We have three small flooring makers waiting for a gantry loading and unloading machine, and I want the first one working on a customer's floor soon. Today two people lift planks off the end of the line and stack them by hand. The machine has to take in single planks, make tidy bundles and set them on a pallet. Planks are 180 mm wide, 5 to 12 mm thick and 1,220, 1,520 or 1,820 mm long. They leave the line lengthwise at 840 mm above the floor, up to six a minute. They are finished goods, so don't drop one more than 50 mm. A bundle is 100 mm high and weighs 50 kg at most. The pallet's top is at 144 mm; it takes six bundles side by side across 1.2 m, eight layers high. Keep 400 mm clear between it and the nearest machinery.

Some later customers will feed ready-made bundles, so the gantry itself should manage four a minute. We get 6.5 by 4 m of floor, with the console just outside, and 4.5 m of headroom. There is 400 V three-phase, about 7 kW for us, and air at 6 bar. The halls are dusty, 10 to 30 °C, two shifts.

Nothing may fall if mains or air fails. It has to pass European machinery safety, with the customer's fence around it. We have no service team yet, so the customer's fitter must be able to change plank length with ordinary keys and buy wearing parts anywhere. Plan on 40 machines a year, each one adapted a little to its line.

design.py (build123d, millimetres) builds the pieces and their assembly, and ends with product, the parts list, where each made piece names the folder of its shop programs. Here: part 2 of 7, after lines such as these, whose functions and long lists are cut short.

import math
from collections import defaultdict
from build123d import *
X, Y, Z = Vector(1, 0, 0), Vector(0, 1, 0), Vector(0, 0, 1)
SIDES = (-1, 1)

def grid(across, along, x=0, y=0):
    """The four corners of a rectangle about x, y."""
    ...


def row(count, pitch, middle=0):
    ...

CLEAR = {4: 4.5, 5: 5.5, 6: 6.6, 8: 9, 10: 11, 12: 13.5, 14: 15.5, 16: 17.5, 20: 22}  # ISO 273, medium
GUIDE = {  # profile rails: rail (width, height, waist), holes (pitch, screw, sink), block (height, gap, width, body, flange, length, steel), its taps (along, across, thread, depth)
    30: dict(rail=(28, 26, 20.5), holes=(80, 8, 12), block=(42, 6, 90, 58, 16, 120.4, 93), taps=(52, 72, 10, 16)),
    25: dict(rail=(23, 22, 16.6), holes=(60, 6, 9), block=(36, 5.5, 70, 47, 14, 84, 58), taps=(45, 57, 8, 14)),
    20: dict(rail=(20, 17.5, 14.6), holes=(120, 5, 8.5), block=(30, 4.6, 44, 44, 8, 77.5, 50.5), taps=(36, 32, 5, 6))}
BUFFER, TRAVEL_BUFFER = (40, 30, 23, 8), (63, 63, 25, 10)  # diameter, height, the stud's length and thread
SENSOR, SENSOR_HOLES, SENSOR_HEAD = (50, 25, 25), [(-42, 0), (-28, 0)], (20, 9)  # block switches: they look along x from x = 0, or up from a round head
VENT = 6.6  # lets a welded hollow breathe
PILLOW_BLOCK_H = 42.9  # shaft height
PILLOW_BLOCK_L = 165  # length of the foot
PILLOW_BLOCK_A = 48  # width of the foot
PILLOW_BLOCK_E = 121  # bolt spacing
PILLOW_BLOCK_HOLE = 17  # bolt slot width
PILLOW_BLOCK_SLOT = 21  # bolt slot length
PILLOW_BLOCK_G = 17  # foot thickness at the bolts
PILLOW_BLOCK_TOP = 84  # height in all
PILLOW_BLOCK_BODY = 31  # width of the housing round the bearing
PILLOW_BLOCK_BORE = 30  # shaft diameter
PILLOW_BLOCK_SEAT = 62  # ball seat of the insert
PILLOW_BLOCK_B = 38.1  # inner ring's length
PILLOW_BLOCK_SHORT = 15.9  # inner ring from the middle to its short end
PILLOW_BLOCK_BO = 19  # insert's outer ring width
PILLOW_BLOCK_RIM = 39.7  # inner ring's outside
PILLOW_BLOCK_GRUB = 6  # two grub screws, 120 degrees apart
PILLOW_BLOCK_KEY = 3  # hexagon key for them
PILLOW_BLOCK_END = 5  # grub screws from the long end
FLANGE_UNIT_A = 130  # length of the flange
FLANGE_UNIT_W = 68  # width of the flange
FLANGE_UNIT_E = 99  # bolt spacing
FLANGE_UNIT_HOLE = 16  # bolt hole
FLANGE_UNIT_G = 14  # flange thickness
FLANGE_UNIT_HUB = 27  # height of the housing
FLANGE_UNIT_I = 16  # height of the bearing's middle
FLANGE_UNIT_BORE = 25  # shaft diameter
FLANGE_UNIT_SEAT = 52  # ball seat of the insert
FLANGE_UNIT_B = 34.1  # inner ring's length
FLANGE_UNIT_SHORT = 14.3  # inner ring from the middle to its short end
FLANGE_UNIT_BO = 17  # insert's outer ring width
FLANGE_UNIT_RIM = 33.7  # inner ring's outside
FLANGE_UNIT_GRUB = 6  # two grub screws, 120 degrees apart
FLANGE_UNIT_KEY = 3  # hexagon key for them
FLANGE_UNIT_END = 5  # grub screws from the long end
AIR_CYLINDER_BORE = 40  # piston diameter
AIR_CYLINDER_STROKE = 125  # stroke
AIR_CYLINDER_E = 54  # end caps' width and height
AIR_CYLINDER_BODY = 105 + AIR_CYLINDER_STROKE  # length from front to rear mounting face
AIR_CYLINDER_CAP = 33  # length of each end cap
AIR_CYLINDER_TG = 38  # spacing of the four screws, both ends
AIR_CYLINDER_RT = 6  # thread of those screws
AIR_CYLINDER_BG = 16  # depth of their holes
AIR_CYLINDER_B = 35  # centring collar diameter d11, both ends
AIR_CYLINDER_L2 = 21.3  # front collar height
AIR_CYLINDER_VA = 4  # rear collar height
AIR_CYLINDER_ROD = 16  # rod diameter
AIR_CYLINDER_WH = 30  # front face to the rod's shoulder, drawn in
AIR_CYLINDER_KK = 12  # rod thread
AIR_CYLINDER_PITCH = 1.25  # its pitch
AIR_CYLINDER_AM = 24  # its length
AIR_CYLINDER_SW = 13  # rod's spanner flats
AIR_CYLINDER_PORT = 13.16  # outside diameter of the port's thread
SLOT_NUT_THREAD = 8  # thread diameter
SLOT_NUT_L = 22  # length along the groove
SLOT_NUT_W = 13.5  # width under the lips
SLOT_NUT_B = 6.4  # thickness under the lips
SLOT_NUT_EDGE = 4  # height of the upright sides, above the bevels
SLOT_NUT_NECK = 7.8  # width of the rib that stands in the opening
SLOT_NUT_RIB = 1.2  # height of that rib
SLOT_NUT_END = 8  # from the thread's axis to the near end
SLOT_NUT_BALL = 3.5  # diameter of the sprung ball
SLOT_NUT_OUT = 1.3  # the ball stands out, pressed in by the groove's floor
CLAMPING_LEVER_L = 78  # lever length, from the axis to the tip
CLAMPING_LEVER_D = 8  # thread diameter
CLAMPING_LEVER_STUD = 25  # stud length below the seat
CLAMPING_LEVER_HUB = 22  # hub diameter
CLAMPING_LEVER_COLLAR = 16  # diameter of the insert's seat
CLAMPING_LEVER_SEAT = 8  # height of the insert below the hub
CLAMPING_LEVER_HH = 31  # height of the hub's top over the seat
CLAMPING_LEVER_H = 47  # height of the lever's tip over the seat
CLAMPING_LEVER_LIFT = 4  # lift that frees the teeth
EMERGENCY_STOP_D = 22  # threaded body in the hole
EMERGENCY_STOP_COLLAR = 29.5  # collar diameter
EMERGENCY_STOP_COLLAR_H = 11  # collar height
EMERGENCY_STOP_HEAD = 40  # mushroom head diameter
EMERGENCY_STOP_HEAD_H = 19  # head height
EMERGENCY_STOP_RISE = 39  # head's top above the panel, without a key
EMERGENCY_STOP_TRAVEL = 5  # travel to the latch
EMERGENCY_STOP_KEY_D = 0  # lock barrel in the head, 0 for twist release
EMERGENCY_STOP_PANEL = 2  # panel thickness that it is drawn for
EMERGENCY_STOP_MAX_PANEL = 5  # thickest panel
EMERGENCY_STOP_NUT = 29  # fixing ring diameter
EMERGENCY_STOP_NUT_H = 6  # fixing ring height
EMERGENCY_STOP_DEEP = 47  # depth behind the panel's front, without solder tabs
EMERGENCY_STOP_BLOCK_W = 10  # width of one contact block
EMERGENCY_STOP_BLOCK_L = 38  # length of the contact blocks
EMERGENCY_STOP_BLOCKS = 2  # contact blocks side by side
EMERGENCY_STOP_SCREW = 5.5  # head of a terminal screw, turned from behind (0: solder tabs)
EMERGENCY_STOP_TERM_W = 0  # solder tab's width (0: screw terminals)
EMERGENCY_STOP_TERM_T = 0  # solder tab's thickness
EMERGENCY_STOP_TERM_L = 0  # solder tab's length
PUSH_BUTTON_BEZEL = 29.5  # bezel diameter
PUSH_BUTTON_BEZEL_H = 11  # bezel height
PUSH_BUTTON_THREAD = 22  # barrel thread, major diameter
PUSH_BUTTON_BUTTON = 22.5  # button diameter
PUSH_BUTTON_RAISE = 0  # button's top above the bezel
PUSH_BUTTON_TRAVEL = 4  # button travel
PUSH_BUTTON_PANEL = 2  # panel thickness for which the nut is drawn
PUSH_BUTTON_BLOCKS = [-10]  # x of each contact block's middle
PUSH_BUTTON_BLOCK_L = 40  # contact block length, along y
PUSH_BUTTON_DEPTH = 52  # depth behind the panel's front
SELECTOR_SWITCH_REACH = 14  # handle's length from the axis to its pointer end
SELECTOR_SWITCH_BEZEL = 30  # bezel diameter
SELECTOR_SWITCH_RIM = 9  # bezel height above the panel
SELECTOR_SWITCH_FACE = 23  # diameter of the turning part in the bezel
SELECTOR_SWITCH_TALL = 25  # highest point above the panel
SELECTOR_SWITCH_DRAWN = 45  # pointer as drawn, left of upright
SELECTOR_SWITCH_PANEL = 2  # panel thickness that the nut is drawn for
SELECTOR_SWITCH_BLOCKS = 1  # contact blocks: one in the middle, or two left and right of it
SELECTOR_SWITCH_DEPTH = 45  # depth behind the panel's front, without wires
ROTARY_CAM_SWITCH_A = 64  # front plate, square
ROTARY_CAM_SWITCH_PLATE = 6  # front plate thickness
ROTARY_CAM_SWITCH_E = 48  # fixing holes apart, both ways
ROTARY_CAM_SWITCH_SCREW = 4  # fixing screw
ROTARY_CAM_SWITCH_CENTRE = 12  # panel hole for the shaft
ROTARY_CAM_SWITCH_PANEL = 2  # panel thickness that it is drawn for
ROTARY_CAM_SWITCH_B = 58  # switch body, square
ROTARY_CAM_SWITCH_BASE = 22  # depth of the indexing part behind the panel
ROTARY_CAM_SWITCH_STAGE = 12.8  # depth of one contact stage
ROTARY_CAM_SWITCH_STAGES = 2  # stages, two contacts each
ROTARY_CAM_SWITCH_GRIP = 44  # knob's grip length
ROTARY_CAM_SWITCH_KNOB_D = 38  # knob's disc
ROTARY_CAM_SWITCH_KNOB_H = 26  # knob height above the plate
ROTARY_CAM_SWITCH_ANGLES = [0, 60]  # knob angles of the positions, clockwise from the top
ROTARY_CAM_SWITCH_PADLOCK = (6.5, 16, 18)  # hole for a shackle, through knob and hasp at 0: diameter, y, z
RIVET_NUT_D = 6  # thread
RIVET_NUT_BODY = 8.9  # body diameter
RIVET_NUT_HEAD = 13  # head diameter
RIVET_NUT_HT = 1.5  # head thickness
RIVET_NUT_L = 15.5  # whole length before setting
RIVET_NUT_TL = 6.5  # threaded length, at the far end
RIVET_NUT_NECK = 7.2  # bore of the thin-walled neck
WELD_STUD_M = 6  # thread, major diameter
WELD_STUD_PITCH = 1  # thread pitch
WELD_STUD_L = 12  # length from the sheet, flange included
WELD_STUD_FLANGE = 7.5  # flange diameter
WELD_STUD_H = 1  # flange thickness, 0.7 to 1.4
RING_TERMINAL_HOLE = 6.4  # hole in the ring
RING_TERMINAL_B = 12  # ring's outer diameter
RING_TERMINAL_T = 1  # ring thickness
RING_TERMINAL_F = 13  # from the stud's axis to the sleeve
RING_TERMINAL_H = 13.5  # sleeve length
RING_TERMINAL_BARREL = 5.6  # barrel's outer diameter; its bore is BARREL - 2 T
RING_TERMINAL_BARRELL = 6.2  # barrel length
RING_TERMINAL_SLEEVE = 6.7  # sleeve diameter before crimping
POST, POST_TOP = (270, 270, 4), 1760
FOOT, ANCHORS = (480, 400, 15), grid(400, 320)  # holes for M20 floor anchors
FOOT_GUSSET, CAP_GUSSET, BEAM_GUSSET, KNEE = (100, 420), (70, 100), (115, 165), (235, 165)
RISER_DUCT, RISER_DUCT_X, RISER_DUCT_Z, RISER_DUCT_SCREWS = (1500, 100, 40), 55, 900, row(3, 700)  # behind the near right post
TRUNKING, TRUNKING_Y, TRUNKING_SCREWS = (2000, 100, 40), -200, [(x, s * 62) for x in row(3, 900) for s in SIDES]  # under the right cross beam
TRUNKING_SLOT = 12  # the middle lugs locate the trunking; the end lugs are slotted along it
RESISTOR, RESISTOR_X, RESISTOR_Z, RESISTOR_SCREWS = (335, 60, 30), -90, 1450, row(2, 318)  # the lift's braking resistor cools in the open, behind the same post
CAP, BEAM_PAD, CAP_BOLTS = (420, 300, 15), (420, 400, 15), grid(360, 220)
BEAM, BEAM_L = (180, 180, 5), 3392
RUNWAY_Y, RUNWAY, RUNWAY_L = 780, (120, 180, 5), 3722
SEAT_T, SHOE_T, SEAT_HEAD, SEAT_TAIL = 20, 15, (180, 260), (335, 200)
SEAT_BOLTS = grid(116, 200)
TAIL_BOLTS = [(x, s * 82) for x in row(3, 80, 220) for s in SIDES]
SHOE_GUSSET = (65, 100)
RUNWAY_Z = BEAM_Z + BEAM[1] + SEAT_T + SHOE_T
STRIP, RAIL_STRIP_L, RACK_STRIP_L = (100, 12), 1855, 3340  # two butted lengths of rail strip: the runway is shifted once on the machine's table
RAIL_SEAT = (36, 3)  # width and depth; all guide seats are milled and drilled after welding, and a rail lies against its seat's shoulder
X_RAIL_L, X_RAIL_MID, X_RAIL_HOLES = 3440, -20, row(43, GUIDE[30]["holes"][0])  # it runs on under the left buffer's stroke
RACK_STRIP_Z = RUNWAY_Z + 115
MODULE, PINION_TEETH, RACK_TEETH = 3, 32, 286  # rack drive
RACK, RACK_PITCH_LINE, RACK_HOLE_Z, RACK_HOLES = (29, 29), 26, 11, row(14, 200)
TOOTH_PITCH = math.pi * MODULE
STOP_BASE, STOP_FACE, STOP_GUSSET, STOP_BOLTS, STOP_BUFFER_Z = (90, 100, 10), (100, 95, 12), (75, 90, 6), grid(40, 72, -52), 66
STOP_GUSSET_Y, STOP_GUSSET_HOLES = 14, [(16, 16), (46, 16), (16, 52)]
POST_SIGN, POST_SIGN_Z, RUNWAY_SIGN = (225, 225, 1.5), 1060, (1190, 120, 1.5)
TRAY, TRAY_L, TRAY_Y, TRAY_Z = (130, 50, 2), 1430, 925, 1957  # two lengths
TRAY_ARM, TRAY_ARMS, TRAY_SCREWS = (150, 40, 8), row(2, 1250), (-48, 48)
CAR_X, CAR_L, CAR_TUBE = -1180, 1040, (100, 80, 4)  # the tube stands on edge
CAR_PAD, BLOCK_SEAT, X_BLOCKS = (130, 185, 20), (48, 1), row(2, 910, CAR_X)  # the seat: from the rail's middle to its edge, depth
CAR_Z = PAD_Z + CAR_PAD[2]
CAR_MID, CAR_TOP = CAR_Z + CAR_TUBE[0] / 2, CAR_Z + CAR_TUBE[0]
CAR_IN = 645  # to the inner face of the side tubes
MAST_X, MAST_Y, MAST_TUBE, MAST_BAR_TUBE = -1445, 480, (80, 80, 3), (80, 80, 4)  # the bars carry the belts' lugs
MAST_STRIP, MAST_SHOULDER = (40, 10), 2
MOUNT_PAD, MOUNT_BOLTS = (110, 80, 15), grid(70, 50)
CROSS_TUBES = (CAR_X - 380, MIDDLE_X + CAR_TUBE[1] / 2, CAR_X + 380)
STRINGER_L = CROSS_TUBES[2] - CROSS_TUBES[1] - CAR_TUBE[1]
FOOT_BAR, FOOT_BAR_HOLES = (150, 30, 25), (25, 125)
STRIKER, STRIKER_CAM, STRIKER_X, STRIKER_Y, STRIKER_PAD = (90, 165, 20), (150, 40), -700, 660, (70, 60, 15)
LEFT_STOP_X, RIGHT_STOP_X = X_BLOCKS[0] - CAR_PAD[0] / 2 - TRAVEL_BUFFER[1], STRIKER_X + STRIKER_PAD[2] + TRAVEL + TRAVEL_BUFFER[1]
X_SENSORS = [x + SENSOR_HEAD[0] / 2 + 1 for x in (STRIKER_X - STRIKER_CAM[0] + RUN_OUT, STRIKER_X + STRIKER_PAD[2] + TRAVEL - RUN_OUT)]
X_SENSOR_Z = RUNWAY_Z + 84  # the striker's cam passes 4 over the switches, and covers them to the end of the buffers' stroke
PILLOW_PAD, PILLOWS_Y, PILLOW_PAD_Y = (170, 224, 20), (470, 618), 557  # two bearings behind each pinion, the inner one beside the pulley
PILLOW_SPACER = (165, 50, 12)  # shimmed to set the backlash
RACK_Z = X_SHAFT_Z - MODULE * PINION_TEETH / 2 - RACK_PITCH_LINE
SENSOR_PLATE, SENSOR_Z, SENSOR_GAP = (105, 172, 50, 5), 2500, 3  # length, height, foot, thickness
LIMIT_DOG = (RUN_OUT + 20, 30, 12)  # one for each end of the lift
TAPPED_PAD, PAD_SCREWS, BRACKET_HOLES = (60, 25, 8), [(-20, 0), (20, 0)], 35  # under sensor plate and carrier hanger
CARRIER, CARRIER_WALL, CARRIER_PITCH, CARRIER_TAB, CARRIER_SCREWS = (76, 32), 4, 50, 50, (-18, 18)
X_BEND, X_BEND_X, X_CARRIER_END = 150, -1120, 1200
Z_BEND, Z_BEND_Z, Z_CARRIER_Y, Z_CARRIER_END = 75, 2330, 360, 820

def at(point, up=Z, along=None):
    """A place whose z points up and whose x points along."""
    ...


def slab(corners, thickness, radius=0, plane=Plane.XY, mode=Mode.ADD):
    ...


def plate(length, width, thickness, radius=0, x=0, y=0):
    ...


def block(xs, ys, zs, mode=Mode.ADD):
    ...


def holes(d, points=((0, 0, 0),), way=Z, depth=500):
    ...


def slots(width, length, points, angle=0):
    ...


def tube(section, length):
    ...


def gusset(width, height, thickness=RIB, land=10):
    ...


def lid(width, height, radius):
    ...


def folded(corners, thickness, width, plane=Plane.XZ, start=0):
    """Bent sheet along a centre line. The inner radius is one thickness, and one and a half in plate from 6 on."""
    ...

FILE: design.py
# ---------------------------------------------------------------- Catalogue units
def make_pillow_block_housing():
    hub = PILLOW_BLOCK_TOP - PILLOW_BLOCK_H
    with BuildPart() as housing:
        with BuildSketch():
            RectangleRounded(PILLOW_BLOCK_L, PILLOW_BLOCK_A, 0.3 * PILLOW_BLOCK_A)
        extrude(amount=PILLOW_BLOCK_G)
        fillet(housing.edges().group_by(Axis.Z)[-1], 2)
        with BuildSketch(Plane.XZ):
            with Locations((0, PILLOW_BLOCK_H)):
                Circle(hub)
            Polygon((-1.12 * hub, 0.5 * PILLOW_BLOCK_G), (1.12 * hub, 0.5 * PILLOW_BLOCK_G), (hub, PILLOW_BLOCK_H), (-hub, PILLOW_BLOCK_H), align=None)
        extrude(amount=PILLOW_BLOCK_BODY / 2, both=True)
        split(bisect_by=Plane.XY)  # nothing hangs below the foot
        with Locations(Pos(0, 0, PILLOW_BLOCK_H) * Rot(0, 40, 0)):  # the grease nipple
            Cylinder(3.5, hub + 3, align=(Align.CENTER, Align.CENTER, Align.MIN))
            Cylinder(2.2, hub + 7, align=(Align.CENTER, Align.CENTER, Align.MIN))
        with Locations((0, 0, PILLOW_BLOCK_H)):
            Sphere(PILLOW_BLOCK_SEAT / 2 + 0.2, mode=Mode.SUBTRACT)  # the insert swivels in this seat
        with Locations((0, PILLOW_BLOCK_BODY / 2, PILLOW_BLOCK_H)):
            Box(PILLOW_BLOCK_BO + 0.6, PILLOW_BLOCK_BODY, PILLOW_BLOCK_SEAT + 0.4, mode=Mode.SUBTRACT)  # the insert goes in here, turned on edge
        Box(1.7 * hub, PILLOW_BLOCK_A - 14, 0.6 * PILLOW_BLOCK_G, mode=Mode.SUBTRACT)  # hollow below
        with BuildSketch():
            with Locations((-PILLOW_BLOCK_E / 2, 0), (PILLOW_BLOCK_E / 2, 0)):
                SlotOverall(PILLOW_BLOCK_SLOT, PILLOW_BLOCK_HOLE)
        extrude(amount=PILLOW_BLOCK_G, mode=Mode.SUBTRACT)
    return housing.part


def make_pillow_block_outer_ring():
    with BuildPart() as ring:
        Sphere(PILLOW_BLOCK_SEAT / 2)
        Cylinder(PILLOW_BLOCK_SEAT, PILLOW_BLOCK_BO, mode=Mode.INTERSECT)
        Cylinder(PILLOW_BLOCK_RIM / 2 + 0.05, PILLOW_BLOCK_BO, mode=Mode.SUBTRACT)
        with Locations((0, 0, -PILLOW_BLOCK_BO / 2), (0, 0, PILLOW_BLOCK_BO / 2)):
            Cylinder(0.2 * PILLOW_BLOCK_RIM + 0.3 * PILLOW_BLOCK_SEAT, 2.4, mode=Mode.SUBTRACT)  # the seals lie a little deep
    return Location((0, 0, PILLOW_BLOCK_H), (90, 0, 0)) * ring.part


def make_pillow_block_inner_ring():
    with BuildPart() as ring:
        Cylinder(PILLOW_BLOCK_RIM / 2, PILLOW_BLOCK_B, align=(Align.CENTER, Align.CENTER, Align.MIN))
        chamfer(ring.edges().filter_by(GeomType.CIRCLE), 0.6)
        Cylinder(PILLOW_BLOCK_BORE / 2, 3 * PILLOW_BLOCK_B, mode=Mode.SUBTRACT)
        for turn in (80, -160):
            side = Pos(0, 0, PILLOW_BLOCK_B - PILLOW_BLOCK_END) * Rot(0, 0, turn) * Pos(PILLOW_BLOCK_RIM / 2, 0, 0) * Rot(0, 90, 0)
            with Locations(side):
                Cylinder(PILLOW_BLOCK_GRUB / 2, 1.6, mode=Mode.SUBTRACT)  # a grub screw, just under the surface
            with BuildSketch(Plane(side)):
                RegularPolygon(PILLOW_BLOCK_KEY / math.sqrt(3), 6)
            extrude(amount=-3, mode=Mode.SUBTRACT)
    return Location((0, PILLOW_BLOCK_SHORT, PILLOW_BLOCK_H), (90, 0, 0)) * ring.part


def make_flange_unit_housing():
    with BuildPart() as housing:
        with BuildSketch():
            Circle(FLANGE_UNIT_W / 2)
            with Locations((-FLANGE_UNIT_E / 2, 0), (FLANGE_UNIT_E / 2, 0)):
                Circle((FLANGE_UNIT_A - FLANGE_UNIT_E) / 2)
            make_hull()
        extrude(amount=FLANGE_UNIT_G)
        fillet(housing.edges().group_by(Axis.Z)[-1], 1.5)
        with Locations((0, 0, FLANGE_UNIT_G)):
            Cone(FLANGE_UNIT_W / 2 - 2, 0.46 * FLANGE_UNIT_W, FLANGE_UNIT_HUB - FLANGE_UNIT_G, align=(Align.CENTER, Align.CENTER, Align.MIN))
        with Locations(Pos(0, 0, (FLANGE_UNIT_G + FLANGE_UNIT_HUB) / 2 + 1) * Rot(0, 0, -50) * Rot(0, 90, 0)):  # the grease nipple
            Cylinder(3.5, FLANGE_UNIT_W / 2 + 4, align=(Align.CENTER, Align.CENTER, Align.MIN))
            Cylinder(2.2, FLANGE_UNIT_W / 2 + 8, align=(Align.CENTER, Align.CENTER, Align.MIN))
        with Locations((0, 0, FLANGE_UNIT_I)):
            Sphere(FLANGE_UNIT_SEAT / 2 + 0.05, mode=Mode.SUBTRACT)  # the insert swivels in this seat
        with Locations((0, 0, FLANGE_UNIT_I / 2)):
            Box(FLANGE_UNIT_SEAT + 0.1, FLANGE_UNIT_BO + 0.6, FLANGE_UNIT_I, mode=Mode.SUBTRACT)  # the insert goes in here, turned on edge
        Cylinder(0.43 * FLANGE_UNIT_W, 0.7 * FLANGE_UNIT_G, mode=Mode.SUBTRACT)  # the back is hollow
        with Locations((-FLANGE_UNIT_E / 2, 0), (FLANGE_UNIT_E / 2, 0)):
            Cylinder(FLANGE_UNIT_HOLE / 2, 3 * FLANGE_UNIT_G, mode=Mode.SUBTRACT)
    return housing.part


def make_flange_unit_outer_ring():
    with BuildPart() as ring:
        Sphere(FLANGE_UNIT_SEAT / 2)
        Cylinder(FLANGE_UNIT_SEAT, FLANGE_UNIT_BO, mode=Mode.INTERSECT)
        Cylinder(FLANGE_UNIT_RIM / 2 + 0.05, FLANGE_UNIT_BO, mode=Mode.SUBTRACT)
        with Locations((0, 0, -FLANGE_UNIT_BO / 2), (0, 0, FLANGE_UNIT_BO / 2)):
            Cylinder(0.2 * FLANGE_UNIT_RIM + 0.3 * FLANGE_UNIT_SEAT, 2.4, mode=Mode.SUBTRACT)  # the seals lie a little deep
    return Pos(0, 0, FLANGE_UNIT_I) * ring.part


def make_flange_unit_inner_ring():
    with BuildPart() as ring:
        Cylinder(FLANGE_UNIT_RIM / 2, FLANGE_UNIT_B, align=(Align.CENTER, Align.CENTER, Align.MIN))
        chamfer(ring.edges().filter_by(GeomType.CIRCLE), 0.6)
        Cylinder(FLANGE_UNIT_BORE / 2, 3 * FLANGE_UNIT_B, mode=Mode.SUBTRACT)
        for turn in (-100, 20):
            side = Pos(0, 0, FLANGE_UNIT_B - FLANGE_UNIT_END) * Rot(0, 0, turn) * Pos(FLANGE_UNIT_RIM / 2, 0, 0) * Rot(0, 90, 0)
            with Locations(side):
                Cylinder(FLANGE_UNIT_GRUB / 2, 1.6, mode=Mode.SUBTRACT)  # a grub screw, just under the surface
            with BuildSketch(Plane(side)):
                RegularPolygon(FLANGE_UNIT_KEY / math.sqrt(3), 6)
            extrude(amount=-3, mode=Mode.SUBTRACT)
    return Pos(0, 0, FLANGE_UNIT_I - FLANGE_UNIT_SHORT) * ring.part


def make_air_cylinder_body():
    with BuildPart() as body:
        with Locations((0, 0, -AIR_CYLINDER_CAP / 2), (0, 0, AIR_CYLINDER_CAP / 2 - AIR_CYLINDER_BODY)):
            Box(AIR_CYLINDER_E, AIR_CYLINDER_E, AIR_CYLINDER_CAP)
        fillet(body.edges().filter_by(Axis.Z), AIR_CYLINDER_E * 0.1)
        with BuildSketch(Plane.XY.offset(-AIR_CYLINDER_CAP)):
            RectangleRounded(AIR_CYLINDER_E - 3, AIR_CYLINDER_E - 3, AIR_CYLINDER_E * 0.12)
            with PolarLocations(AIR_CYLINDER_E / 2 - 1.5, 4):
                Rectangle(6, 5.2, mode=Mode.SUBTRACT)  # sensor slots, narrow at the mouth
            with PolarLocations(AIR_CYLINDER_E / 2 - 4, 4):
                Rectangle(1.6, 7.5, mode=Mode.SUBTRACT)
        extrude(amount=2 * AIR_CYLINDER_CAP - AIR_CYLINDER_BODY)
        with Locations((0, 0, AIR_CYLINDER_L2 / 2)):
            Cylinder(AIR_CYLINDER_B / 2, AIR_CYLINDER_L2)
        with Locations((0, 0, -AIR_CYLINDER_BODY - AIR_CYLINDER_VA / 2)):
            Cylinder(AIR_CYLINDER_B / 2, AIR_CYLINDER_VA)
        with Locations((0, 0, -AIR_CYLINDER_BODY / 2)):
            Cylinder(AIR_CYLINDER_BORE / 2, AIR_CYLINDER_BODY - 2 * AIR_CYLINDER_CAP, mode=Mode.SUBTRACT)
        with Locations((0, 0, AIR_CYLINDER_L2 - AIR_CYLINDER_CAP)):
            Cylinder(AIR_CYLINDER_ROD / 2 + 0.1, 2 * AIR_CYLINDER_CAP, mode=Mode.SUBTRACT)
        for z in (0, -AIR_CYLINDER_BODY):
            with Locations((0, 0, z)):
                with GridLocations(AIR_CYLINDER_TG, AIR_CYLINDER_TG, 2, 2):
                    Cylinder(AIR_CYLINDER_RT / 2, 2 * AIR_CYLINDER_BG, mode=Mode.SUBTRACT)
        for z in (-AIR_CYLINDER_CAP / 2, AIR_CYLINDER_CAP / 2 - AIR_CYLINDER_BODY):
            with Locations(Location((0, AIR_CYLINDER_E / 2, z), (90, 0, 0))):
                Cylinder(AIR_CYLINDER_PORT / 2, 20, mode=Mode.SUBTRACT)
            with Locations(Location((AIR_CYLINDER_E * 0.3, AIR_CYLINDER_E / 2, z), (90, 0, 0))):
                Cylinder(3, 3, mode=Mode.SUBTRACT)  # cushion screw, sunk
                Cylinder(2.2, 1.6)
    return body.part


def make_air_cylinder_rod():
    with BuildPart() as rod:
        with Locations((0, 0, -AIR_CYLINDER_BODY + AIR_CYLINDER_CAP + 0.1)):
            Cylinder(AIR_CYLINDER_BORE / 2 - 0.1, AIR_CYLINDER_BODY - 2 * AIR_CYLINDER_CAP - AIR_CYLINDER_STROKE - 0.2, align=(Align.CENTER, Align.CENTER, Align.MIN))  # piston
            Cylinder(AIR_CYLINDER_ROD / 2, AIR_CYLINDER_BODY - AIR_CYLINDER_CAP + AIR_CYLINDER_WH - 0.1, align=(Align.CENTER, Align.CENTER, Align.MIN))
        flat = min(7, AIR_CYLINDER_WH - AIR_CYLINDER_L2 - 0.5)
        with Locations((AIR_CYLINDER_SW, 0, AIR_CYLINDER_WH - flat / 2), (-AIR_CYLINDER_SW, 0, AIR_CYLINDER_WH - flat / 2)):
            Box(AIR_CYLINDER_SW, AIR_CYLINDER_ROD, flat, mode=Mode.SUBTRACT)  # spanner flats
        with Locations((0, 0, AIR_CYLINDER_WH + AIR_CYLINDER_AM / 2)):
            Cylinder(AIR_CYLINDER_KK / 2, AIR_CYLINDER_AM)
        chamfer(rod.edges().group_by(Axis.Z)[-1], AIR_CYLINDER_PITCH * 0.7)
    return rod.part


def make_slot_nut_nut():
    low = SLOT_NUT_W / 2 - (SLOT_NUT_B - SLOT_NUT_EDGE)  # half the width of the underside, between 45 degree bevels
    with BuildPart() as nut:
        with BuildSketch(Plane.YZ.offset(-SLOT_NUT_END)):
            with BuildLine():
                Polyline((-SLOT_NUT_W / 2, 0), (-SLOT_NUT_W / 2, -SLOT_NUT_EDGE), (-low, -SLOT_NUT_B), (low, -SLOT_NUT_B), (SLOT_NUT_W / 2, -SLOT_NUT_EDGE), (SLOT_NUT_W / 2, 0),
                         (SLOT_NUT_NECK / 2, 0), (SLOT_NUT_NECK / 2, SLOT_NUT_RIB), (-SLOT_NUT_NECK / 2, SLOT_NUT_RIB), (-SLOT_NUT_NECK / 2, 0), close=True)
            make_face()
        extrude(amount=SLOT_NUT_L)
        with Locations((SLOT_NUT_L - SLOT_NUT_END - SLOT_NUT_BALL / 2 - 0.6, 0, SLOT_NUT_BALL / 2 - SLOT_NUT_B - SLOT_NUT_OUT)):
            Sphere(SLOT_NUT_BALL / 2)  # the sprung ball, which presses on the groove's floor
        Cylinder(SLOT_NUT_THREAD / 2, 4 * SLOT_NUT_B, mode=Mode.SUBTRACT)
    return nut.part


def make_clamping_lever_insert():
    low = Align.CENTER, Align.CENTER, Align.MIN
    with BuildPart() as insert:
        Cylinder(CLAMPING_LEVER_COLLAR / 2, CLAMPING_LEVER_SEAT, align=low)
        chamfer(insert.edges().group_by(Axis.Z)[0], 0.5)
        Cylinder(0.31 * CLAMPING_LEVER_HUB, CLAMPING_LEVER_SEAT + 0.3 * CLAMPING_LEVER_HH, align=low)  # toothed part, inside the hub
        with Locations((0, 0, CLAMPING_LEVER_SEAT)):
            Cylinder(0.12 * CLAMPING_LEVER_HUB, 0.95 * CLAMPING_LEVER_HH - CLAMPING_LEVER_SEAT, align=low)  # screw that holds the lever
        with Locations((0, 0, 0.88 * CLAMPING_LEVER_HH)):
            Cylinder(0.23 * CLAMPING_LEVER_HUB, 0.1 * CLAMPING_LEVER_HH, align=low)
        with Locations((0, 0, 0.98 * CLAMPING_LEVER_HH)):
            Box(0.5 * CLAMPING_LEVER_HUB, 0.07 * CLAMPING_LEVER_HUB, 0.1 * CLAMPING_LEVER_HH, mode=Mode.SUBTRACT)  # screwdriver slot
        with Locations((0, 0, -CLAMPING_LEVER_STUD)):
            Cone(0.4 * CLAMPING_LEVER_D, CLAMPING_LEVER_D / 2, 0.1 * CLAMPING_LEVER_D, align=low)
        with Locations((0, 0, 0.1 * CLAMPING_LEVER_D - CLAMPING_LEVER_STUD)):
            Cylinder(CLAMPING_LEVER_D / 2, CLAMPING_LEVER_STUD - 0.1 * CLAMPING_LEVER_D, align=low)
    return insert.part


def make_clamping_lever_lever():
    low = Align.CENTER, Align.CENTER, Align.MIN
    with BuildPart() as lever:
        # the arm: ovals from the hub up to the tip
        for x, z, w, h in [(0, 0.7 * CLAMPING_LEVER_HH, 0.62, 0.5), (0.3 * CLAMPING_LEVER_L, 0.86 * CLAMPING_LEVER_HH, 0.54, 0.42), (0.65 * CLAMPING_LEVER_L, CLAMPING_LEVER_H - 0.42 * CLAMPING_LEVER_HUB, 0.64, 0.44), (CLAMPING_LEVER_L, CLAMPING_LEVER_H - 0.2 * CLAMPING_LEVER_HUB, 0.68, 0.4)]:
            with BuildSketch(Plane((x, 0, z), x_dir=(0, 1, 0), z_dir=(1, 0, 0))):
                Ellipse(w * CLAMPING_LEVER_HUB / 2, h * CLAMPING_LEVER_HUB / 2)
        loft()
        fillet(lever.edges().group_by(Axis.X)[-1], 0.1 * CLAMPING_LEVER_HUB)
        with Locations((0, 0, CLAMPING_LEVER_SEAT)):
            Cone(CLAMPING_LEVER_HUB / 2, 0.44 * CLAMPING_LEVER_HUB, CLAMPING_LEVER_HH - CLAMPING_LEVER_SEAT, align=low)
        fillet(lever.edges().filter_by(GeomType.CIRCLE).group_by(Axis.Z)[-1], 0.08 * CLAMPING_LEVER_HUB)
        with Locations((0, 0, CLAMPING_LEVER_SEAT)):
            Cylinder(0.31 * CLAMPING_LEVER_HUB + 0.1, 0.3 * CLAMPING_LEVER_HH + 0.3, align=low, mode=Mode.SUBTRACT)
        Cylinder(0.12 * CLAMPING_LEVER_HUB + 0.1, CLAMPING_LEVER_HH, align=low, mode=Mode.SUBTRACT)
        with Locations((0, 0, 0.88 * CLAMPING_LEVER_HH - CLAMPING_LEVER_LIFT - 2.5)):  # room for the lift, the pressed spring and the screw's head
            Cylinder(0.23 * CLAMPING_LEVER_HUB + 0.15, CLAMPING_LEVER_HH, align=low, mode=Mode.SUBTRACT)
    return lever.part


def make_emergency_stop_body():
    with BuildPart() as body:
        Cylinder(EMERGENCY_STOP_COLLAR / 2, EMERGENCY_STOP_COLLAR_H, align=(Align.CENTER, Align.CENTER, Align.MIN))
        fillet(body.edges().group_by(Axis.Z)[-1], 1.2)
        Cylinder(EMERGENCY_STOP_D / 2, EMERGENCY_STOP_MAX_PANEL + EMERGENCY_STOP_NUT_H + 2, rotation=(180, 0, 0), align=(Align.CENTER, Align.CENTER, Align.MIN))
        with Locations((0, 0, EMERGENCY_STOP_COLLAR_H)):
            Cylinder(0.41 * EMERGENCY_STOP_D + 0.15, 2 * EMERGENCY_STOP_TRAVEL + 2, mode=Mode.SUBTRACT)  # the head's stem slides here
    return body.part


def make_emergency_stop_head():
    with BuildPart() as head:
        with Locations((0, 0, EMERGENCY_STOP_RISE - EMERGENCY_STOP_HEAD_H / 2)):
            Cylinder(EMERGENCY_STOP_HEAD / 2, EMERGENCY_STOP_HEAD_H)
        fillet(head.edges().group_by(Axis.Z)[-1], 0.5 * EMERGENCY_STOP_HEAD_H)
        fillet(head.edges().group_by(Axis.Z)[0], 1.5)
        with Locations((0, 0, EMERGENCY_STOP_COLLAR_H - 0.8)):
            Cylinder(0.41 * EMERGENCY_STOP_D, EMERGENCY_STOP_RISE - EMERGENCY_STOP_COLLAR_H - 2, align=(Align.CENTER, Align.CENTER, Align.MIN))
        if EMERGENCY_STOP_KEY_D:
            with Locations((0, 0, EMERGENCY_STOP_RISE - 1)):
                Cylinder(EMERGENCY_STOP_KEY_D / 2, 5, align=(Align.CENTER, Align.CENTER, Align.MIN))
            with Locations((0, 0, EMERGENCY_STOP_RISE + 4)):
                Box(2, 0.55 * EMERGENCY_STOP_KEY_D, 6, mode=Mode.SUBTRACT)  # keyway
        else:
            with BuildSketch(Plane.XY.offset(EMERGENCY_STOP_RISE)):  # arrows that show the way to turn
                for a in (0, 120, 240):
                    SlotArc(CenterArc((0, 0), 0.19 * EMERGENCY_STOP_HEAD, a, 60), 0.035 * EMERGENCY_STOP_HEAD)
                    with Locations(Location((0.19 * EMERGENCY_STOP_HEAD * math.cos(math.radians(a)), 0.19 * EMERGENCY_STOP_HEAD * math.sin(math.radians(a)), 0), (0, 0, a + 30))):
                        RegularPolygon(0.07 * EMERGENCY_STOP_HEAD, 3)
            extrude(amount=-0.7, mode=Mode.SUBTRACT)
    return head.part


def make_emergency_stop_nut():
    with BuildPart() as nut:
        with Locations((0, 0, -EMERGENCY_STOP_PANEL - EMERGENCY_STOP_NUT_H / 2)):
            Cylinder(EMERGENCY_STOP_NUT / 2, EMERGENCY_STOP_NUT_H)
            with PolarLocations(EMERGENCY_STOP_NUT / 2, 12):
                Cylinder(0.05 * EMERGENCY_STOP_NUT, EMERGENCY_STOP_NUT_H, mode=Mode.SUBTRACT)
            Cylinder(EMERGENCY_STOP_D / 2, EMERGENCY_STOP_NUT_H, mode=Mode.SUBTRACT)
    return nut.part


def make_emergency_stop_contacts():
    top = -EMERGENCY_STOP_MAX_PANEL - EMERGENCY_STOP_NUT_H - 2
    with BuildPart() as contacts:
        with Locations((0, 0, top - 3)):
            Box(EMERGENCY_STOP_COLLAR, EMERGENCY_STOP_COLLAR, 6)  # coupling on the body's end
        fillet(contacts.edges().filter_by(Axis.Z), 2)
        with Locations((0, 0, (top - 6 - EMERGENCY_STOP_DEEP) / 2)):
            with GridLocations(EMERGENCY_STOP_BLOCK_W, 0, EMERGENCY_STOP_BLOCKS, 1):
                Box(EMERGENCY_STOP_BLOCK_W - 0.3, EMERGENCY_STOP_BLOCK_L, EMERGENCY_STOP_DEEP + top - 6)
        if EMERGENCY_STOP_SCREW:
            with GridLocations(EMERGENCY_STOP_BLOCK_W, EMERGENCY_STOP_BLOCK_L, EMERGENCY_STOP_BLOCKS, 2):
                with Locations((0, 0, 8 - EMERGENCY_STOP_DEEP)):
                    Box(4.5, 12, 4.5, mode=Mode.SUBTRACT)  # the wire goes in at the block's end
            with GridLocations(EMERGENCY_STOP_BLOCK_W, EMERGENCY_STOP_BLOCK_L - 10, EMERGENCY_STOP_BLOCKS, 2):
                with Locations((0, 0, -EMERGENCY_STOP_DEEP)):
                    Cylinder(EMERGENCY_STOP_SCREW / 2 + 0.5, 6, mode=Mode.SUBTRACT)
                with Locations((0, 0, 2.2 - EMERGENCY_STOP_DEEP)):
                    Cylinder(EMERGENCY_STOP_SCREW / 2, 2.4)  # terminal screw, sunk
                with Locations((0, 0, 1 - EMERGENCY_STOP_DEEP)):
                    Box(EMERGENCY_STOP_SCREW, 1, 1.6, mode=Mode.SUBTRACT)
        else:
            with Locations((0, 0, -EMERGENCY_STOP_DEEP - EMERGENCY_STOP_TERM_L / 2)):
                with GridLocations(EMERGENCY_STOP_BLOCK_W, EMERGENCY_STOP_BLOCK_L - 1.6 * EMERGENCY_STOP_TERM_W, EMERGENCY_STOP_BLOCKS, 2):
                    Box(EMERGENCY_STOP_TERM_W, EMERGENCY_STOP_TERM_T, EMERGENCY_STOP_TERM_L)
    return contacts.part


def make_push_button_barrel():
    with BuildPart() as barrel:
        with Locations((0, 0, PUSH_BUTTON_BEZEL_H / 2)):
            Cylinder(PUSH_BUTTON_BEZEL / 2, PUSH_BUTTON_BEZEL_H)
        chamfer(barrel.edges().sort_by(Axis.Z)[-1], 2.2)
        with Locations((0, 0, -9)):
            Cylinder(PUSH_BUTTON_THREAD / 2, 18)
        with Locations((0, 0, 1)):
            Cylinder(PUSH_BUTTON_BUTTON / 2 + 0.15, 20, align=(Align.CENTER, Align.CENTER, Align.MIN), mode=Mode.SUBTRACT)
        with Locations((0, PUSH_BUTTON_THREAD / 2, -0.8)):
            Box(3, 2.4, 1.6)  # key for the notch in the panel
    return barrel.part


def make_push_button_button():
    with BuildPart() as button:
        with Locations((0, 0, 1.2 + PUSH_BUTTON_TRAVEL)):
            Cylinder(PUSH_BUTTON_BUTTON / 2, PUSH_BUTTON_BEZEL_H + PUSH_BUTTON_RAISE - 1.2 - PUSH_BUTTON_TRAVEL, align=(Align.CENTER, Align.CENTER, Align.MIN))
        fillet(button.edges().sort_by(Axis.Z)[-1], 0.8)
    return button.part


def make_push_button_nut():
    with BuildPart() as nut:
        with BuildSketch(Plane.XY.offset(-PUSH_BUTTON_PANEL)):
            Circle(14)
            with PolarLocations(14, 12):
                Circle(1, mode=Mode.SUBTRACT)  # grips for the ring spanner
            Circle(PUSH_BUTTON_THREAD / 2 + 0.05, mode=Mode.SUBTRACT)
        extrude(amount=-5)
    return nut.part


def make_push_button_blocks():
    with BuildPart() as blocks:
        with BuildSketch(Plane.XY.offset(-14)):
            RectangleRounded(30, PUSH_BUTTON_BLOCK_L, 2)  # collar that clips on the barrel
        extrude(amount=-10)
        with Locations((0, 0, -14)):
            Cylinder(PUSH_BUTTON_THREAD / 2 + 0.05, 8, mode=Mode.SUBTRACT)
        with Locations(*[(x, 0, -12 - PUSH_BUTTON_DEPTH / 2) for x in PUSH_BUTTON_BLOCKS]):
            Box(9.6, PUSH_BUTTON_BLOCK_L - 2, PUSH_BUTTON_DEPTH - 24)
        with Locations(*[(x, s * (PUSH_BUTTON_BLOCK_L / 2 - 6), -PUSH_BUTTON_DEPTH) for x in PUSH_BUTTON_BLOCKS for s in (-1, 1)]):
            Cylinder(3.3, 8, mode=Mode.SUBTRACT)  # terminal screws
        with Locations(*[(x, s * (PUSH_BUTTON_BLOCK_L / 2 - 6), -PUSH_BUTTON_DEPTH + 3) for x in PUSH_BUTTON_BLOCKS for s in (-1, 1)]):
            Cylinder(2.8, 2.4)
            Box(6, 0.8, 1.2, align=(Align.CENTER, Align.CENTER, Align.MAX), mode=Mode.SUBTRACT)
    return blocks.part


def make_selector_switch_head():
    with BuildPart() as head:
        with Locations((0, 0, SELECTOR_SWITCH_RIM / 2)):
            Cylinder(SELECTOR_SWITCH_BEZEL / 2, SELECTOR_SWITCH_RIM)
        chamfer(head.edges().group_by(Axis.Z)[-1], 1.5)
        with Locations((0, 0, -8)):
            Cylinder(11, 16)  # M22 barrel through the panel
        with Locations((0, 11.5, -0.4 * SELECTOR_SWITCH_PANEL)):
            Box(3, 2.4, 0.8 * SELECTOR_SWITCH_PANEL)  # lug that sits in the hole's notch
        with Locations((0, 0, SELECTOR_SWITCH_RIM / 2 + 1)):
            Cylinder(SELECTOR_SWITCH_FACE / 2 + 0.15, SELECTOR_SWITCH_RIM - 2, mode=Mode.SUBTRACT)  # pocket for the turning part
        with Locations((0, 0, -9)):
            Cylinder(8, 14, mode=Mode.SUBTRACT)
    return head.part


def make_selector_switch_nut():
    with BuildPart() as nut:
        with Locations((0, 0, -SELECTOR_SWITCH_PANEL - 2.5)):
            Cylinder(14.3, 5)
            Cylinder(11, 5, mode=Mode.SUBTRACT)
            with PolarLocations(14.6, 12):
                Cylinder(1.2, 5, mode=Mode.SUBTRACT)  # grips for the ring spanner
    return nut.part


def make_selector_switch_handle():
    with BuildPart() as handle:
        with Locations((0, 0, SELECTOR_SWITCH_RIM / 2 + 1.25)):
            Cylinder(SELECTOR_SWITCH_FACE / 2, SELECTOR_SWITCH_RIM - 1.5)
        with BuildSketch(Plane.XY.offset(SELECTOR_SWITCH_RIM + 0.3)):
            with Locations((0, (SELECTOR_SWITCH_REACH - 13) / 2)):
                RectangleRounded(8, SELECTOR_SWITCH_REACH + 13, 3.5)
        extrude(amount=SELECTOR_SWITCH_TALL - SELECTOR_SWITCH_RIM - 0.3, taper=3)
        fillet(handle.edges().group_by(Axis.Z)[-1], 0.8)
        with Locations((0, SELECTOR_SWITCH_REACH / 2 + 1, SELECTOR_SWITCH_TALL)):
            Box(1.6, SELECTOR_SWITCH_REACH - 5, 1, mode=Mode.SUBTRACT)  # white pointer line
    return handle.part.rotate(Axis.Z, SELECTOR_SWITCH_DRAWN)


def make_selector_switch_contacts():
    deep = SELECTOR_SWITCH_DEPTH - 20
    with BuildPart() as block:
        with Locations((0, 0, -16)):
            Box(30, 34, 8)  # carrier, clamped on the barrel
        with Locations((0, 0, -14)):
            Cylinder(11.05, 4, mode=Mode.SUBTRACT)
        with Locations((0, 0, -20 - deep / 2)):
            with GridLocations(20, 1, SELECTOR_SWITCH_BLOCKS, 1):  # three places, 10 apart; of two blocks the middle stays free
                Box(9.8, 40, deep)
        with Locations((0, 0, -SELECTOR_SWITCH_DEPTH)):
            with GridLocations(20, 30, SELECTOR_SWITCH_BLOCKS, 2):
                Cylinder(3.3, 8, mode=Mode.SUBTRACT)
        with Locations((0, 0, -SELECTOR_SWITCH_DEPTH + 3)):
            with GridLocations(20, 30, SELECTOR_SWITCH_BLOCKS, 2):
                Cylinder(2.9, 2)  # terminal screws
                with Locations((0, 0, -1)):
                    Box(5, 0.8, 1.2, mode=Mode.SUBTRACT)
        with Locations((0, 0, -SELECTOR_SWITCH_DEPTH + 8)):
            with GridLocations(20, 40, SELECTOR_SWITCH_BLOCKS, 2):
                Box(5, 8, 4, mode=Mode.SUBTRACT)  # wire entries
    return block.part


def make_rotary_cam_switch_plate():
    with BuildPart() as plate:
        with Locations((0, 0, ROTARY_CAM_SWITCH_PLATE / 2)):
            Box(ROTARY_CAM_SWITCH_A, ROTARY_CAM_SWITCH_A, ROTARY_CAM_SWITCH_PLATE)
        fillet(plate.edges().filter_by(Axis.Z), 3)
        fillet(plate.edges().group_by(Axis.Z)[-1], 1)
        with Locations((0, 0, ROTARY_CAM_SWITCH_PLATE)):
            Cylinder(ROTARY_CAM_SWITCH_KNOB_D / 2 + 0.5, 3, mode=Mode.SUBTRACT)  # the knob's seat
            for a in ROTARY_CAM_SWITCH_ANGLES:  # a mark for each position
                with Locations(Location((0, 0, 0), (0, 0, -a))):
                    with Locations((0, ROTARY_CAM_SWITCH_KNOB_D / 2 + 2.8, 0)):
                        Box(1, 3, 0.8, mode=Mode.SUBTRACT)
        Cylinder(ROTARY_CAM_SWITCH_CENTRE / 2 - 1, 4 * ROTARY_CAM_SWITCH_PLATE, mode=Mode.SUBTRACT)
        with GridLocations(ROTARY_CAM_SWITCH_E, ROTARY_CAM_SWITCH_E, 2, 2):
            Cylinder(ROTARY_CAM_SWITCH_SCREW / 2 + 0.1, 4 * ROTARY_CAM_SWITCH_PLATE, mode=Mode.SUBTRACT)
            with Locations((0, 0, ROTARY_CAM_SWITCH_PLATE)):
                Cylinder(ROTARY_CAM_SWITCH_SCREW + 0.1, 5, mode=Mode.SUBTRACT)
        slab([(20, 3), (28, 3), (28, 25), (9, 25), (9, 11), (20, 11)], 4, plane=Plane.YZ.offset(-11))  # hasp
        holes(ROTARY_CAM_SWITCH_PADLOCK[0], [(0, *ROTARY_CAM_SWITCH_PADLOCK[1:])], -X)
    return plate.part


def make_rotary_cam_switch_body():
    with BuildPart() as body:
        with Locations((0, 0, -ROTARY_CAM_SWITCH_PANEL - ROTARY_CAM_SWITCH_BASE / 2)):
            Box(ROTARY_CAM_SWITCH_B, ROTARY_CAM_SWITCH_B, ROTARY_CAM_SWITCH_BASE)
        fillet(body.edges().filter_by(Axis.Z), 4)
        for k in range(ROTARY_CAM_SWITCH_STAGES):
            z = -ROTARY_CAM_SWITCH_PANEL - ROTARY_CAM_SWITCH_BASE - k * ROTARY_CAM_SWITCH_STAGE
            with BuildSketch(Plane.XY.offset(z)):
                RectangleRounded(ROTARY_CAM_SWITCH_B - 3, ROTARY_CAM_SWITCH_B - 3, 2)
            extrude(amount=-0.6)
            with BuildSketch(Plane.XY.offset(z - 0.6)):
                RectangleRounded(ROTARY_CAM_SWITCH_B, ROTARY_CAM_SWITCH_B - 3, 2)
            extrude(amount=0.6 - ROTARY_CAM_SWITCH_STAGE)
            with Locations(*[(x * ROTARY_CAM_SWITCH_B / 2, y * ROTARY_CAM_SWITCH_B / 4, z - ROTARY_CAM_SWITCH_STAGE / 2) for x in (-1, 1) for y in (-1, 1)]):
                Box(9, 0.2 * ROTARY_CAM_SWITCH_B, ROTARY_CAM_SWITCH_STAGE - 2.6, mode=Mode.SUBTRACT)  # room for the wires
        with BuildSketch(Plane.XY.offset(-ROTARY_CAM_SWITCH_PANEL - ROTARY_CAM_SWITCH_BASE - ROTARY_CAM_SWITCH_STAGES * ROTARY_CAM_SWITCH_STAGE)):
            RectangleRounded(ROTARY_CAM_SWITCH_B - 6, ROTARY_CAM_SWITCH_B - 6, 3)
        extrude(amount=-2)
        with Locations((0, 0, -ROTARY_CAM_SWITCH_PANEL)):
            Cylinder(ROTARY_CAM_SWITCH_CENTRE / 2 - 2, 2 * ROTARY_CAM_SWITCH_PLATE + 1, mode=Mode.SUBTRACT)  # the shaft's socket
            with GridLocations(ROTARY_CAM_SWITCH_E, ROTARY_CAM_SWITCH_E, 2, 2):
                Cylinder(ROTARY_CAM_SWITCH_SCREW / 2 + 0.03, 24, mode=Mode.SUBTRACT)  # threads for the fixing screws, 12 deep
    return body.part

def make_rotary_cam_switch_knob():
    with BuildPart() as knob:
        with Locations((0, 0, ROTARY_CAM_SWITCH_PLATE + 1)):
            Cylinder(ROTARY_CAM_SWITCH_KNOB_D / 2, 4.6)
        with BuildSketch(Plane.XY.offset(ROTARY_CAM_SWITCH_PLATE + 3)):
            SlotOverall(ROTARY_CAM_SWITCH_GRIP, 0.27 * ROTARY_CAM_SWITCH_KNOB_D, rotation=90)
        extrude(amount=ROTARY_CAM_SWITCH_KNOB_H - 3, taper=3)
        fillet(knob.edges().group_by(Axis.Z)[-1], 1)
        with Locations((0, 0.3 * ROTARY_CAM_SWITCH_GRIP, ROTARY_CAM_SWITCH_PLATE + ROTARY_CAM_SWITCH_KNOB_H)):
            Box(1.2, 0.3 * ROTARY_CAM_SWITCH_GRIP, 0.8, mode=Mode.SUBTRACT)  # pointer line
        with Locations((0, 0, -ROTARY_CAM_SWITCH_PANEL / 2)):
            Cylinder(ROTARY_CAM_SWITCH_CENTRE / 2 - 2.1, 2 * ROTARY_CAM_SWITCH_PLATE + ROTARY_CAM_SWITCH_PANEL)  # shaft into the switch
        holes(ROTARY_CAM_SWITCH_PADLOCK[0], [(10, *ROTARY_CAM_SWITCH_PADLOCK[1:])], -X)
    return knob.part


def make_rivet_nut_nut():
    with BuildPart() as nut:
        Cylinder(RIVET_NUT_HEAD / 2, RIVET_NUT_HT, align=(Align.CENTER, Align.CENTER, Align.MIN))
        Cylinder(RIVET_NUT_BODY / 2, RIVET_NUT_L - RIVET_NUT_HT, align=(Align.CENTER, Align.CENTER, Align.MAX))
        chamfer(nut.faces().sort_by(Axis.Z)[0].edges(), 0.4)
        with Locations((0, 0, (RIVET_NUT_HT - RIVET_NUT_L) / 2 - 0.3)):
            with PolarLocations(RIVET_NUT_BODY / 2, 24):  # straight knurl
                Box(0.3, 0.06 * RIVET_NUT_BODY, RIVET_NUT_L - RIVET_NUT_HT - 0.6, mode=Mode.SUBTRACT)
        Cylinder(RIVET_NUT_D / 2, 3 * RIVET_NUT_L, mode=Mode.SUBTRACT)
        with Locations((0, 0, RIVET_NUT_HT - RIVET_NUT_L + RIVET_NUT_TL)):  # the neck that folds
            Cylinder(RIVET_NUT_NECK / 2, RIVET_NUT_L, align=(Align.CENTER, Align.CENTER, Align.MIN), mode=Mode.SUBTRACT)
    return nut.part


def make_weld_stud_stud():
    up = (Align.CENTER, Align.CENTER, Align.MIN)
    with BuildPart() as stud:
        Cylinder(WELD_STUD_FLANGE / 2, WELD_STUD_H, align=up)
        chamfer(stud.edges().group_by(Axis.Z)[-1], 0.25 * WELD_STUD_H)
        Cylinder(WELD_STUD_M / 2 - 0.33 * WELD_STUD_PITCH, 2, align=up)  # plain neck, where the rolled thread runs out
        with Locations((0, 0, 2)):
            Cylinder(WELD_STUD_M / 2, WELD_STUD_L - 2, align=up)  # the thread, at its major diameter
        chamfer(stud.edges().group_by(Axis.Z)[-1], 0.6 * WELD_STUD_PITCH)
    return stud.part


def make_ring_terminal_terminal():
    with BuildPart() as terminal:
        with BuildSketch():
            Circle(RING_TERMINAL_B / 2)
            with Locations((RING_TERMINAL_F / 2 - 0.1, 0)):
                Rectangle(RING_TERMINAL_F - 0.2, 0.85 * RING_TERMINAL_BARREL)  # the neck, which runs into the barrel
            Circle(RING_TERMINAL_HOLE / 2, mode=Mode.SUBTRACT)
        extrude(amount=RING_TERMINAL_T)
        with BuildSketch(Plane.YZ.offset(RING_TERMINAL_F - 0.8)):
            with Locations((0, RING_TERMINAL_BARREL / 2)):
                Circle(RING_TERMINAL_BARREL / 2)
                Circle(RING_TERMINAL_BARREL / 2 - RING_TERMINAL_T, mode=Mode.SUBTRACT)
        extrude(amount=RING_TERMINAL_BARRELL)
    return terminal.part


def make_ring_terminal_sleeve():
    with BuildPart() as sleeve:
        with BuildSketch(Plane.YZ.offset(RING_TERMINAL_F)):
            with Locations((0, RING_TERMINAL_BARREL / 2)):
                Circle(RING_TERMINAL_SLEEVE / 2)
                Circle(RING_TERMINAL_BARREL / 2 + 0.03, mode=Mode.SUBTRACT)
        extrude(amount=RING_TERMINAL_H)
        fillet(sleeve.edges().filter_by(GeomType.CIRCLE).group_by(Axis.X)[-1].sort_by(SortBy.RADIUS)[-1], 0.2)
    return sleeve.part


# ---------------------------------------------------------------- Portal
def make_foot_plate():
    with BuildPart() as foot:
        plate(*FOOT, 5)
        holes(CLEAR[20], ANCHORS)
        holes(60)  # lets the post breathe
    return foot.part


def make_post():
    with BuildPart() as post:
        tube(POST, POST_TOP - FOOT[2])
    return post.part


def make_cable_post():
    with BuildPart() as post:
        tube(POST, POST_TOP - FOOT[2])
        holes(5, [(RISER_DUCT_X, 0, RISER_DUCT_Z - FOOT[2] + z) for z in RISER_DUCT_SCREWS] + [(RESISTOR_X, 0, RESISTOR_Z - FOOT[2] + z) for z in RESISTOR_SCREWS], Y)
    return post.part


def make_foot_gusset():
    with BuildPart() as rib:
        gusset(*FOOT_GUSSET)
    return rib.part


def make_post_cap():
    with BuildPart() as cap:
        plate(*CAP, 5)
        holes(CLEAR[16], CAP_BOLTS)
    return cap.part


def make_cap_gusset():
    with BuildPart() as rib:
        gusset(*CAP_GUSSET)
    return rib.part


def make_cross_beam():
    with BuildPart() as beam:
        tube(BEAM, BEAM_L)
        holes(VENT, [(0, 0, BEAM_L / 2 - 1100)], -Y)
        holes(5, [(x, 0, BEAM_L / 2 - TRUNKING_Y + z) for z, x in TRUNKING_SCREWS], -Y)
    return beam.part


def make_cross_beam_lid():
    with BuildPart() as cover:
        lid(*BEAM[:2], 2 * BEAM[2])
    return cover.part


def make_beam_pad():
    with BuildPart() as pad:
        plate(*BEAM_PAD, 5)
        holes(CLEAR[16], CAP_BOLTS)
    return pad.part


def make_beam_gusset():
    with BuildPart() as rib:
        gusset(*BEAM_GUSSET)
        holes(40, [(40, 50)])  # lifting eye
    return rib.part


def seat_outline():
    (head, wide), (tail, narrow) = SEAT_HEAD, SEAT_TAIL
    half = [(-head / 2, wide / 2), (head / 2, wide / 2), (head / 2, narrow / 2), (tail, narrow / 2)]
    return half + [(x, -y) for x, y in reversed(half)]


def make_runway_seat():
    with BuildPart() as seat:
        slab(seat_outline(), SEAT_T, 10)
        holes(16, SEAT_BOLTS)
        holes(CLEAR[12], TAIL_BOLTS)
    return seat.part


def make_seat_knee():
    with BuildPart() as knee:
        gusset(*KNEE)
        holes(50, [(70, 55)])
    return knee.part


def make_runway():
    with BuildPart() as runway:
        tube(RUNWAY, RUNWAY_L)
        holes(VENT, [(0, 0, RUNWAY_L / 2 + 200)], -Y)
    return runway.part


def make_runway_lid():
    with BuildPart() as cover:
        lid(*RUNWAY[:2], 2 * RUNWAY[2])
    return cover.part


def make_runway_shoe():
    with BuildPart() as shoe:
        slab(seat_outline(), SHOE_T, 10)
        holes(CLEAR[16], SEAT_BOLTS)
        holes(12, TAIL_BOLTS)
    return shoe.part


def make_shoe_gusset():
    with BuildPart() as rib:
        gusset(*SHOE_GUSSET)
    return rib.part


def make_seat_strip(side):
    shoulder, middle = -GUIDE[30]["rail"][0] / 2, side * RAIL_STRIP_L / 2
    with BuildPart() as strip:
        plate(RAIL_STRIP_L, STRIP[0], STRIP[1] + RAIL_SEAT[1])
        block((-RAIL_STRIP_L, RAIL_STRIP_L), (shoulder, shoulder + RAIL_SEAT[0]), (STRIP[1], 2 * STRIP[1]), Mode.SUBTRACT)
        holes(8, [(X_RAIL_MID + x - middle, 0) for x in X_RAIL_HOLES if side * (X_RAIL_MID + x) > 0])
        if side < 0:
            holes(10, [(LEFT_STOP_X + x - middle, y) for x, y in STOP_BOLTS])
    return strip.part


def make_rail_strip():
    return make_seat_strip(-1)


def make_right_rail_strip():
    return make_seat_strip(1)


def make_rack_strip():
    with BuildPart() as strip:
        plate(RACK_STRIP_L, *STRIP)
        holes(8, [(x, RACK_Z + RACK_HOLE_Z - RACK_STRIP_Z) for x in RACK_HOLES])
        holes(10, [(RIGHT_STOP_X - x, y) for x, y in STOP_BOLTS])
        holes(5, [(end + x, X_SENSOR_Z - RACK_STRIP_Z) for end in X_SENSORS for x, _ in SENSOR_HOLES])
    return strip.part


def make_rack():
    lean = math.tan(math.radians(20))
    root, tip = TOOTH_PITCH / 4 - 1.25 * MODULE * lean + 0.05, TOOTH_PITCH / 4 + MODULE * lean + 0.05
    gap = [(-tip, RACK[1]), (-root, RACK_PITCH_LINE - 1.25 * MODULE), (root, RACK_PITCH_LINE - 1.25 * MODULE), (tip, RACK[1])]
    teeth = [(middle + x, y) for middle in row(RACK_TEETH + 1, TOOTH_PITCH) for x, y in gap]
    with BuildPart() as rack:
        slab([(teeth[1][0], 0), *teeth[1:-1], (teeth[-2][0], 0)], RACK[0])
        holes(CLEAR[8], [(x, RACK_HOLE_Z) for x in RACK_HOLES])
        holes(14, [(x, RACK_HOLE_Z, z) for x in RACK_HOLES for z in (0, RACK[0] - 9)], depth=9)
    return rack.part


def make_stop_base():
    with BuildPart() as base:
        plate(*STOP_BASE, 3, -STOP_BASE[0] / 2)
        holes(CLEAR[10], STOP_BOLTS)
    return base.part


def make_stop_face():
    with BuildPart() as face:
        plate(STOP_FACE[0] - 6, *STOP_FACE[1:], 0, 0, STOP_FACE[1] / 2)
        holes(TRAVEL_BUFFER[3], [(0, STOP_BUFFER_Z - STOP_BASE[2])])
    return face.part


def make_stop_gusset():
    with BuildPart() as rib:
        gusset(*STOP_GUSSET)
        holes(9, STOP_GUSSET_HOLES)
    return rib.part


def make_post_sign():
    with BuildPart() as sign:
        plate(*POST_SIGN, 4)
    return sign.part


def make_runway_sign():
    with BuildPart() as sign:
        plate(*RUNWAY_SIGN, 4)
    return sign.part


def make_tray_arm():
    length, width, thickness = TRAY_ARM
    with BuildPart() as arm:
        folded([(thickness / 2, RUNWAY_Z + 90 - TRAY_Z), (thickness / 2, -thickness / 2), (length, -thickness / 2)], thickness, width, start=-width / 2)
        holes(6, [(TRAY_Y - RUNWAY_Y - RUNWAY[0] / 2 + y, 0) for y in TRAY_SCREWS], -Z)
    return arm.part


def make_cable_tray():
    width, height, thickness = TRAY
    side = (width - thickness) / 2
    with BuildPart() as tray:
        folded([(-side, height), (-side, thickness / 2), (side, thickness / 2), (side, height)], thickness, TRAY_L, Plane.YZ, -TRAY_L / 2)
        holes(CLEAR[6], [(x, y) for x in TRAY_ARMS for y in TRAY_SCREWS] + [(X_CARRIER_END + (CARRIER_TAB - TRAY_L) / 2, y) for y in CARRIER_SCREWS])
    return tray.part


def make_trunking():
    length, width, height = TRUNKING
    with BuildPart() as trunking:
        plate(length, width, height)
        block((-length, length), (1.5 - width / 2, width / 2 - 1.5), (1.5, height - 1.5), Mode.SUBTRACT)
        for x, y in TRUNKING_SCREWS:
            plate(30, 25, 2, 0, x, y)
        holes(CLEAR[5], [(x, y) for x, y in TRUNKING_SCREWS if x == 0])
        slots(CLEAR[5], TRUNKING_SLOT, [(x, y) for x, y in TRUNKING_SCREWS if x != 0])
    return trunking.part


# ---------------------------------------------------------------- Carriage
def make_carriage_side():
    with BuildPart() as side:
        tube(CAR_TUBE, CAR_L)
        split(bisect_by=Plane((0, 0, CAR_TUBE[0] / 2), z_dir=(-1, 0, 1)))
        split(bisect_by=Plane((0, 0, CAR_L - CAR_TUBE[0] / 2), z_dir=(-1, 0, -1)))
        holes(VENT, [(0, 0, CAR_L / 2)], -X)
    return side.part


def make_carriage_lid():
    with BuildPart() as cover:
        lid(round(CAR_TUBE[0] * math.sqrt(2)) - 2, CAR_TUBE[1], 2 * CAR_TUBE[2])
    return cover.part


def make_carriage_cross_tube():
    with BuildPart() as cross:
        tube(CAR_TUBE, 2 * CAR_IN)
        holes(VENT, [(0, 0, CAR_IN)], -X)
    return cross.part


def hanger_y():
    return Z_CARRIER_Y - 2 * Z_BEND - CARRIER[1] / 2


def sensor_face():
    """Where the lift's limit switch looks at the dogs on the cam strip, at the foot of its plate."""
    return Vector(MAST_X - MAST_TUBE[0] / 2 - MAST_STRIP[1] - LIMIT_DOG[2] - SENSOR_GAP, -MAST_Y - SENSOR[2] / 2, CAR_TOP + TAPPED_PAD[2])


def sensor_pad():
    return Pos(CROSS_TUBES[0], sensor_face().Y - BRACKET_HOLES, CAR_TOP)


def hanger_pad():
    return at((CROSS_TUBES[0], hanger_y() - BRACKET_HOLES, CAR_Z), -Z)


def make_stringer():
    with BuildPart() as stringer:
        tube(CAR_TUBE, STRINGER_L)
        holes(VENT, [(0, 0, 120)], -X)
    return stringer.part


def make_block_pad():
    with BuildPart() as pad:
        plate(*CAR_PAD, 0, 0, CAR_IN + CAR_PAD[1] / 2 - RUNWAY_Y)
        block((-CAR_PAD[0], CAR_PAD[0]), (-BLOCK_SEAT[0], CAR_PAD[1]), (0, BLOCK_SEAT[1]), Mode.SUBTRACT)
        holes(CLEAR[10], grid(*GUIDE[30]["taps"][:2]))
    return pad.part


def make_striker():
    (width, height, thickness), (cam, land) = STRIKER, STRIKER_CAM
    with BuildPart() as striker:
        slab([(0, 0), (width, 0), (cam, height - land), (cam, height), (0, height)], thickness)
    return striker.part


def make_striker_pad():
    with BuildPart() as pad:
        plate(*STRIKER_PAD)
    return pad.part


def make_pillow_pad():
    with BuildPart() as pad:
        plate(*PILLOW_PAD, 4)
        holes(14, [(s * PILLOW_BLOCK_E / 2, y - PILLOW_PAD_Y) for s in SIDES for y in PILLOWS_Y])
    return pad.part


def make_pillow_spacer():
    with BuildPart() as spacer:
        plate(*PILLOW_SPACER)
        holes(CLEAR[14], [(s * PILLOW_BLOCK_E / 2, 0) for s in SIDES])
    return spacer.part


def make_tapped_pad():
    with BuildPart() as pad:
        plate(*TAPPED_PAD)
        holes(6, PAD_SCREWS)
    return pad.part


def make_mounting_pad():
    with BuildPart() as pad:
        plate(*MOUNT_PAD)
        holes(10, MOUNT_BOLTS)
    return pad.part


def make_foot_bar():
    with BuildPart() as bar:
        plate(*FOOT_BAR, 0, FOOT_BAR[0] / 2, FOOT_BAR[1] / 2)
        holes(10, [(x, FOOT_BAR[1] / 2) for x in FOOT_BAR_HOLES])
    return bar.part
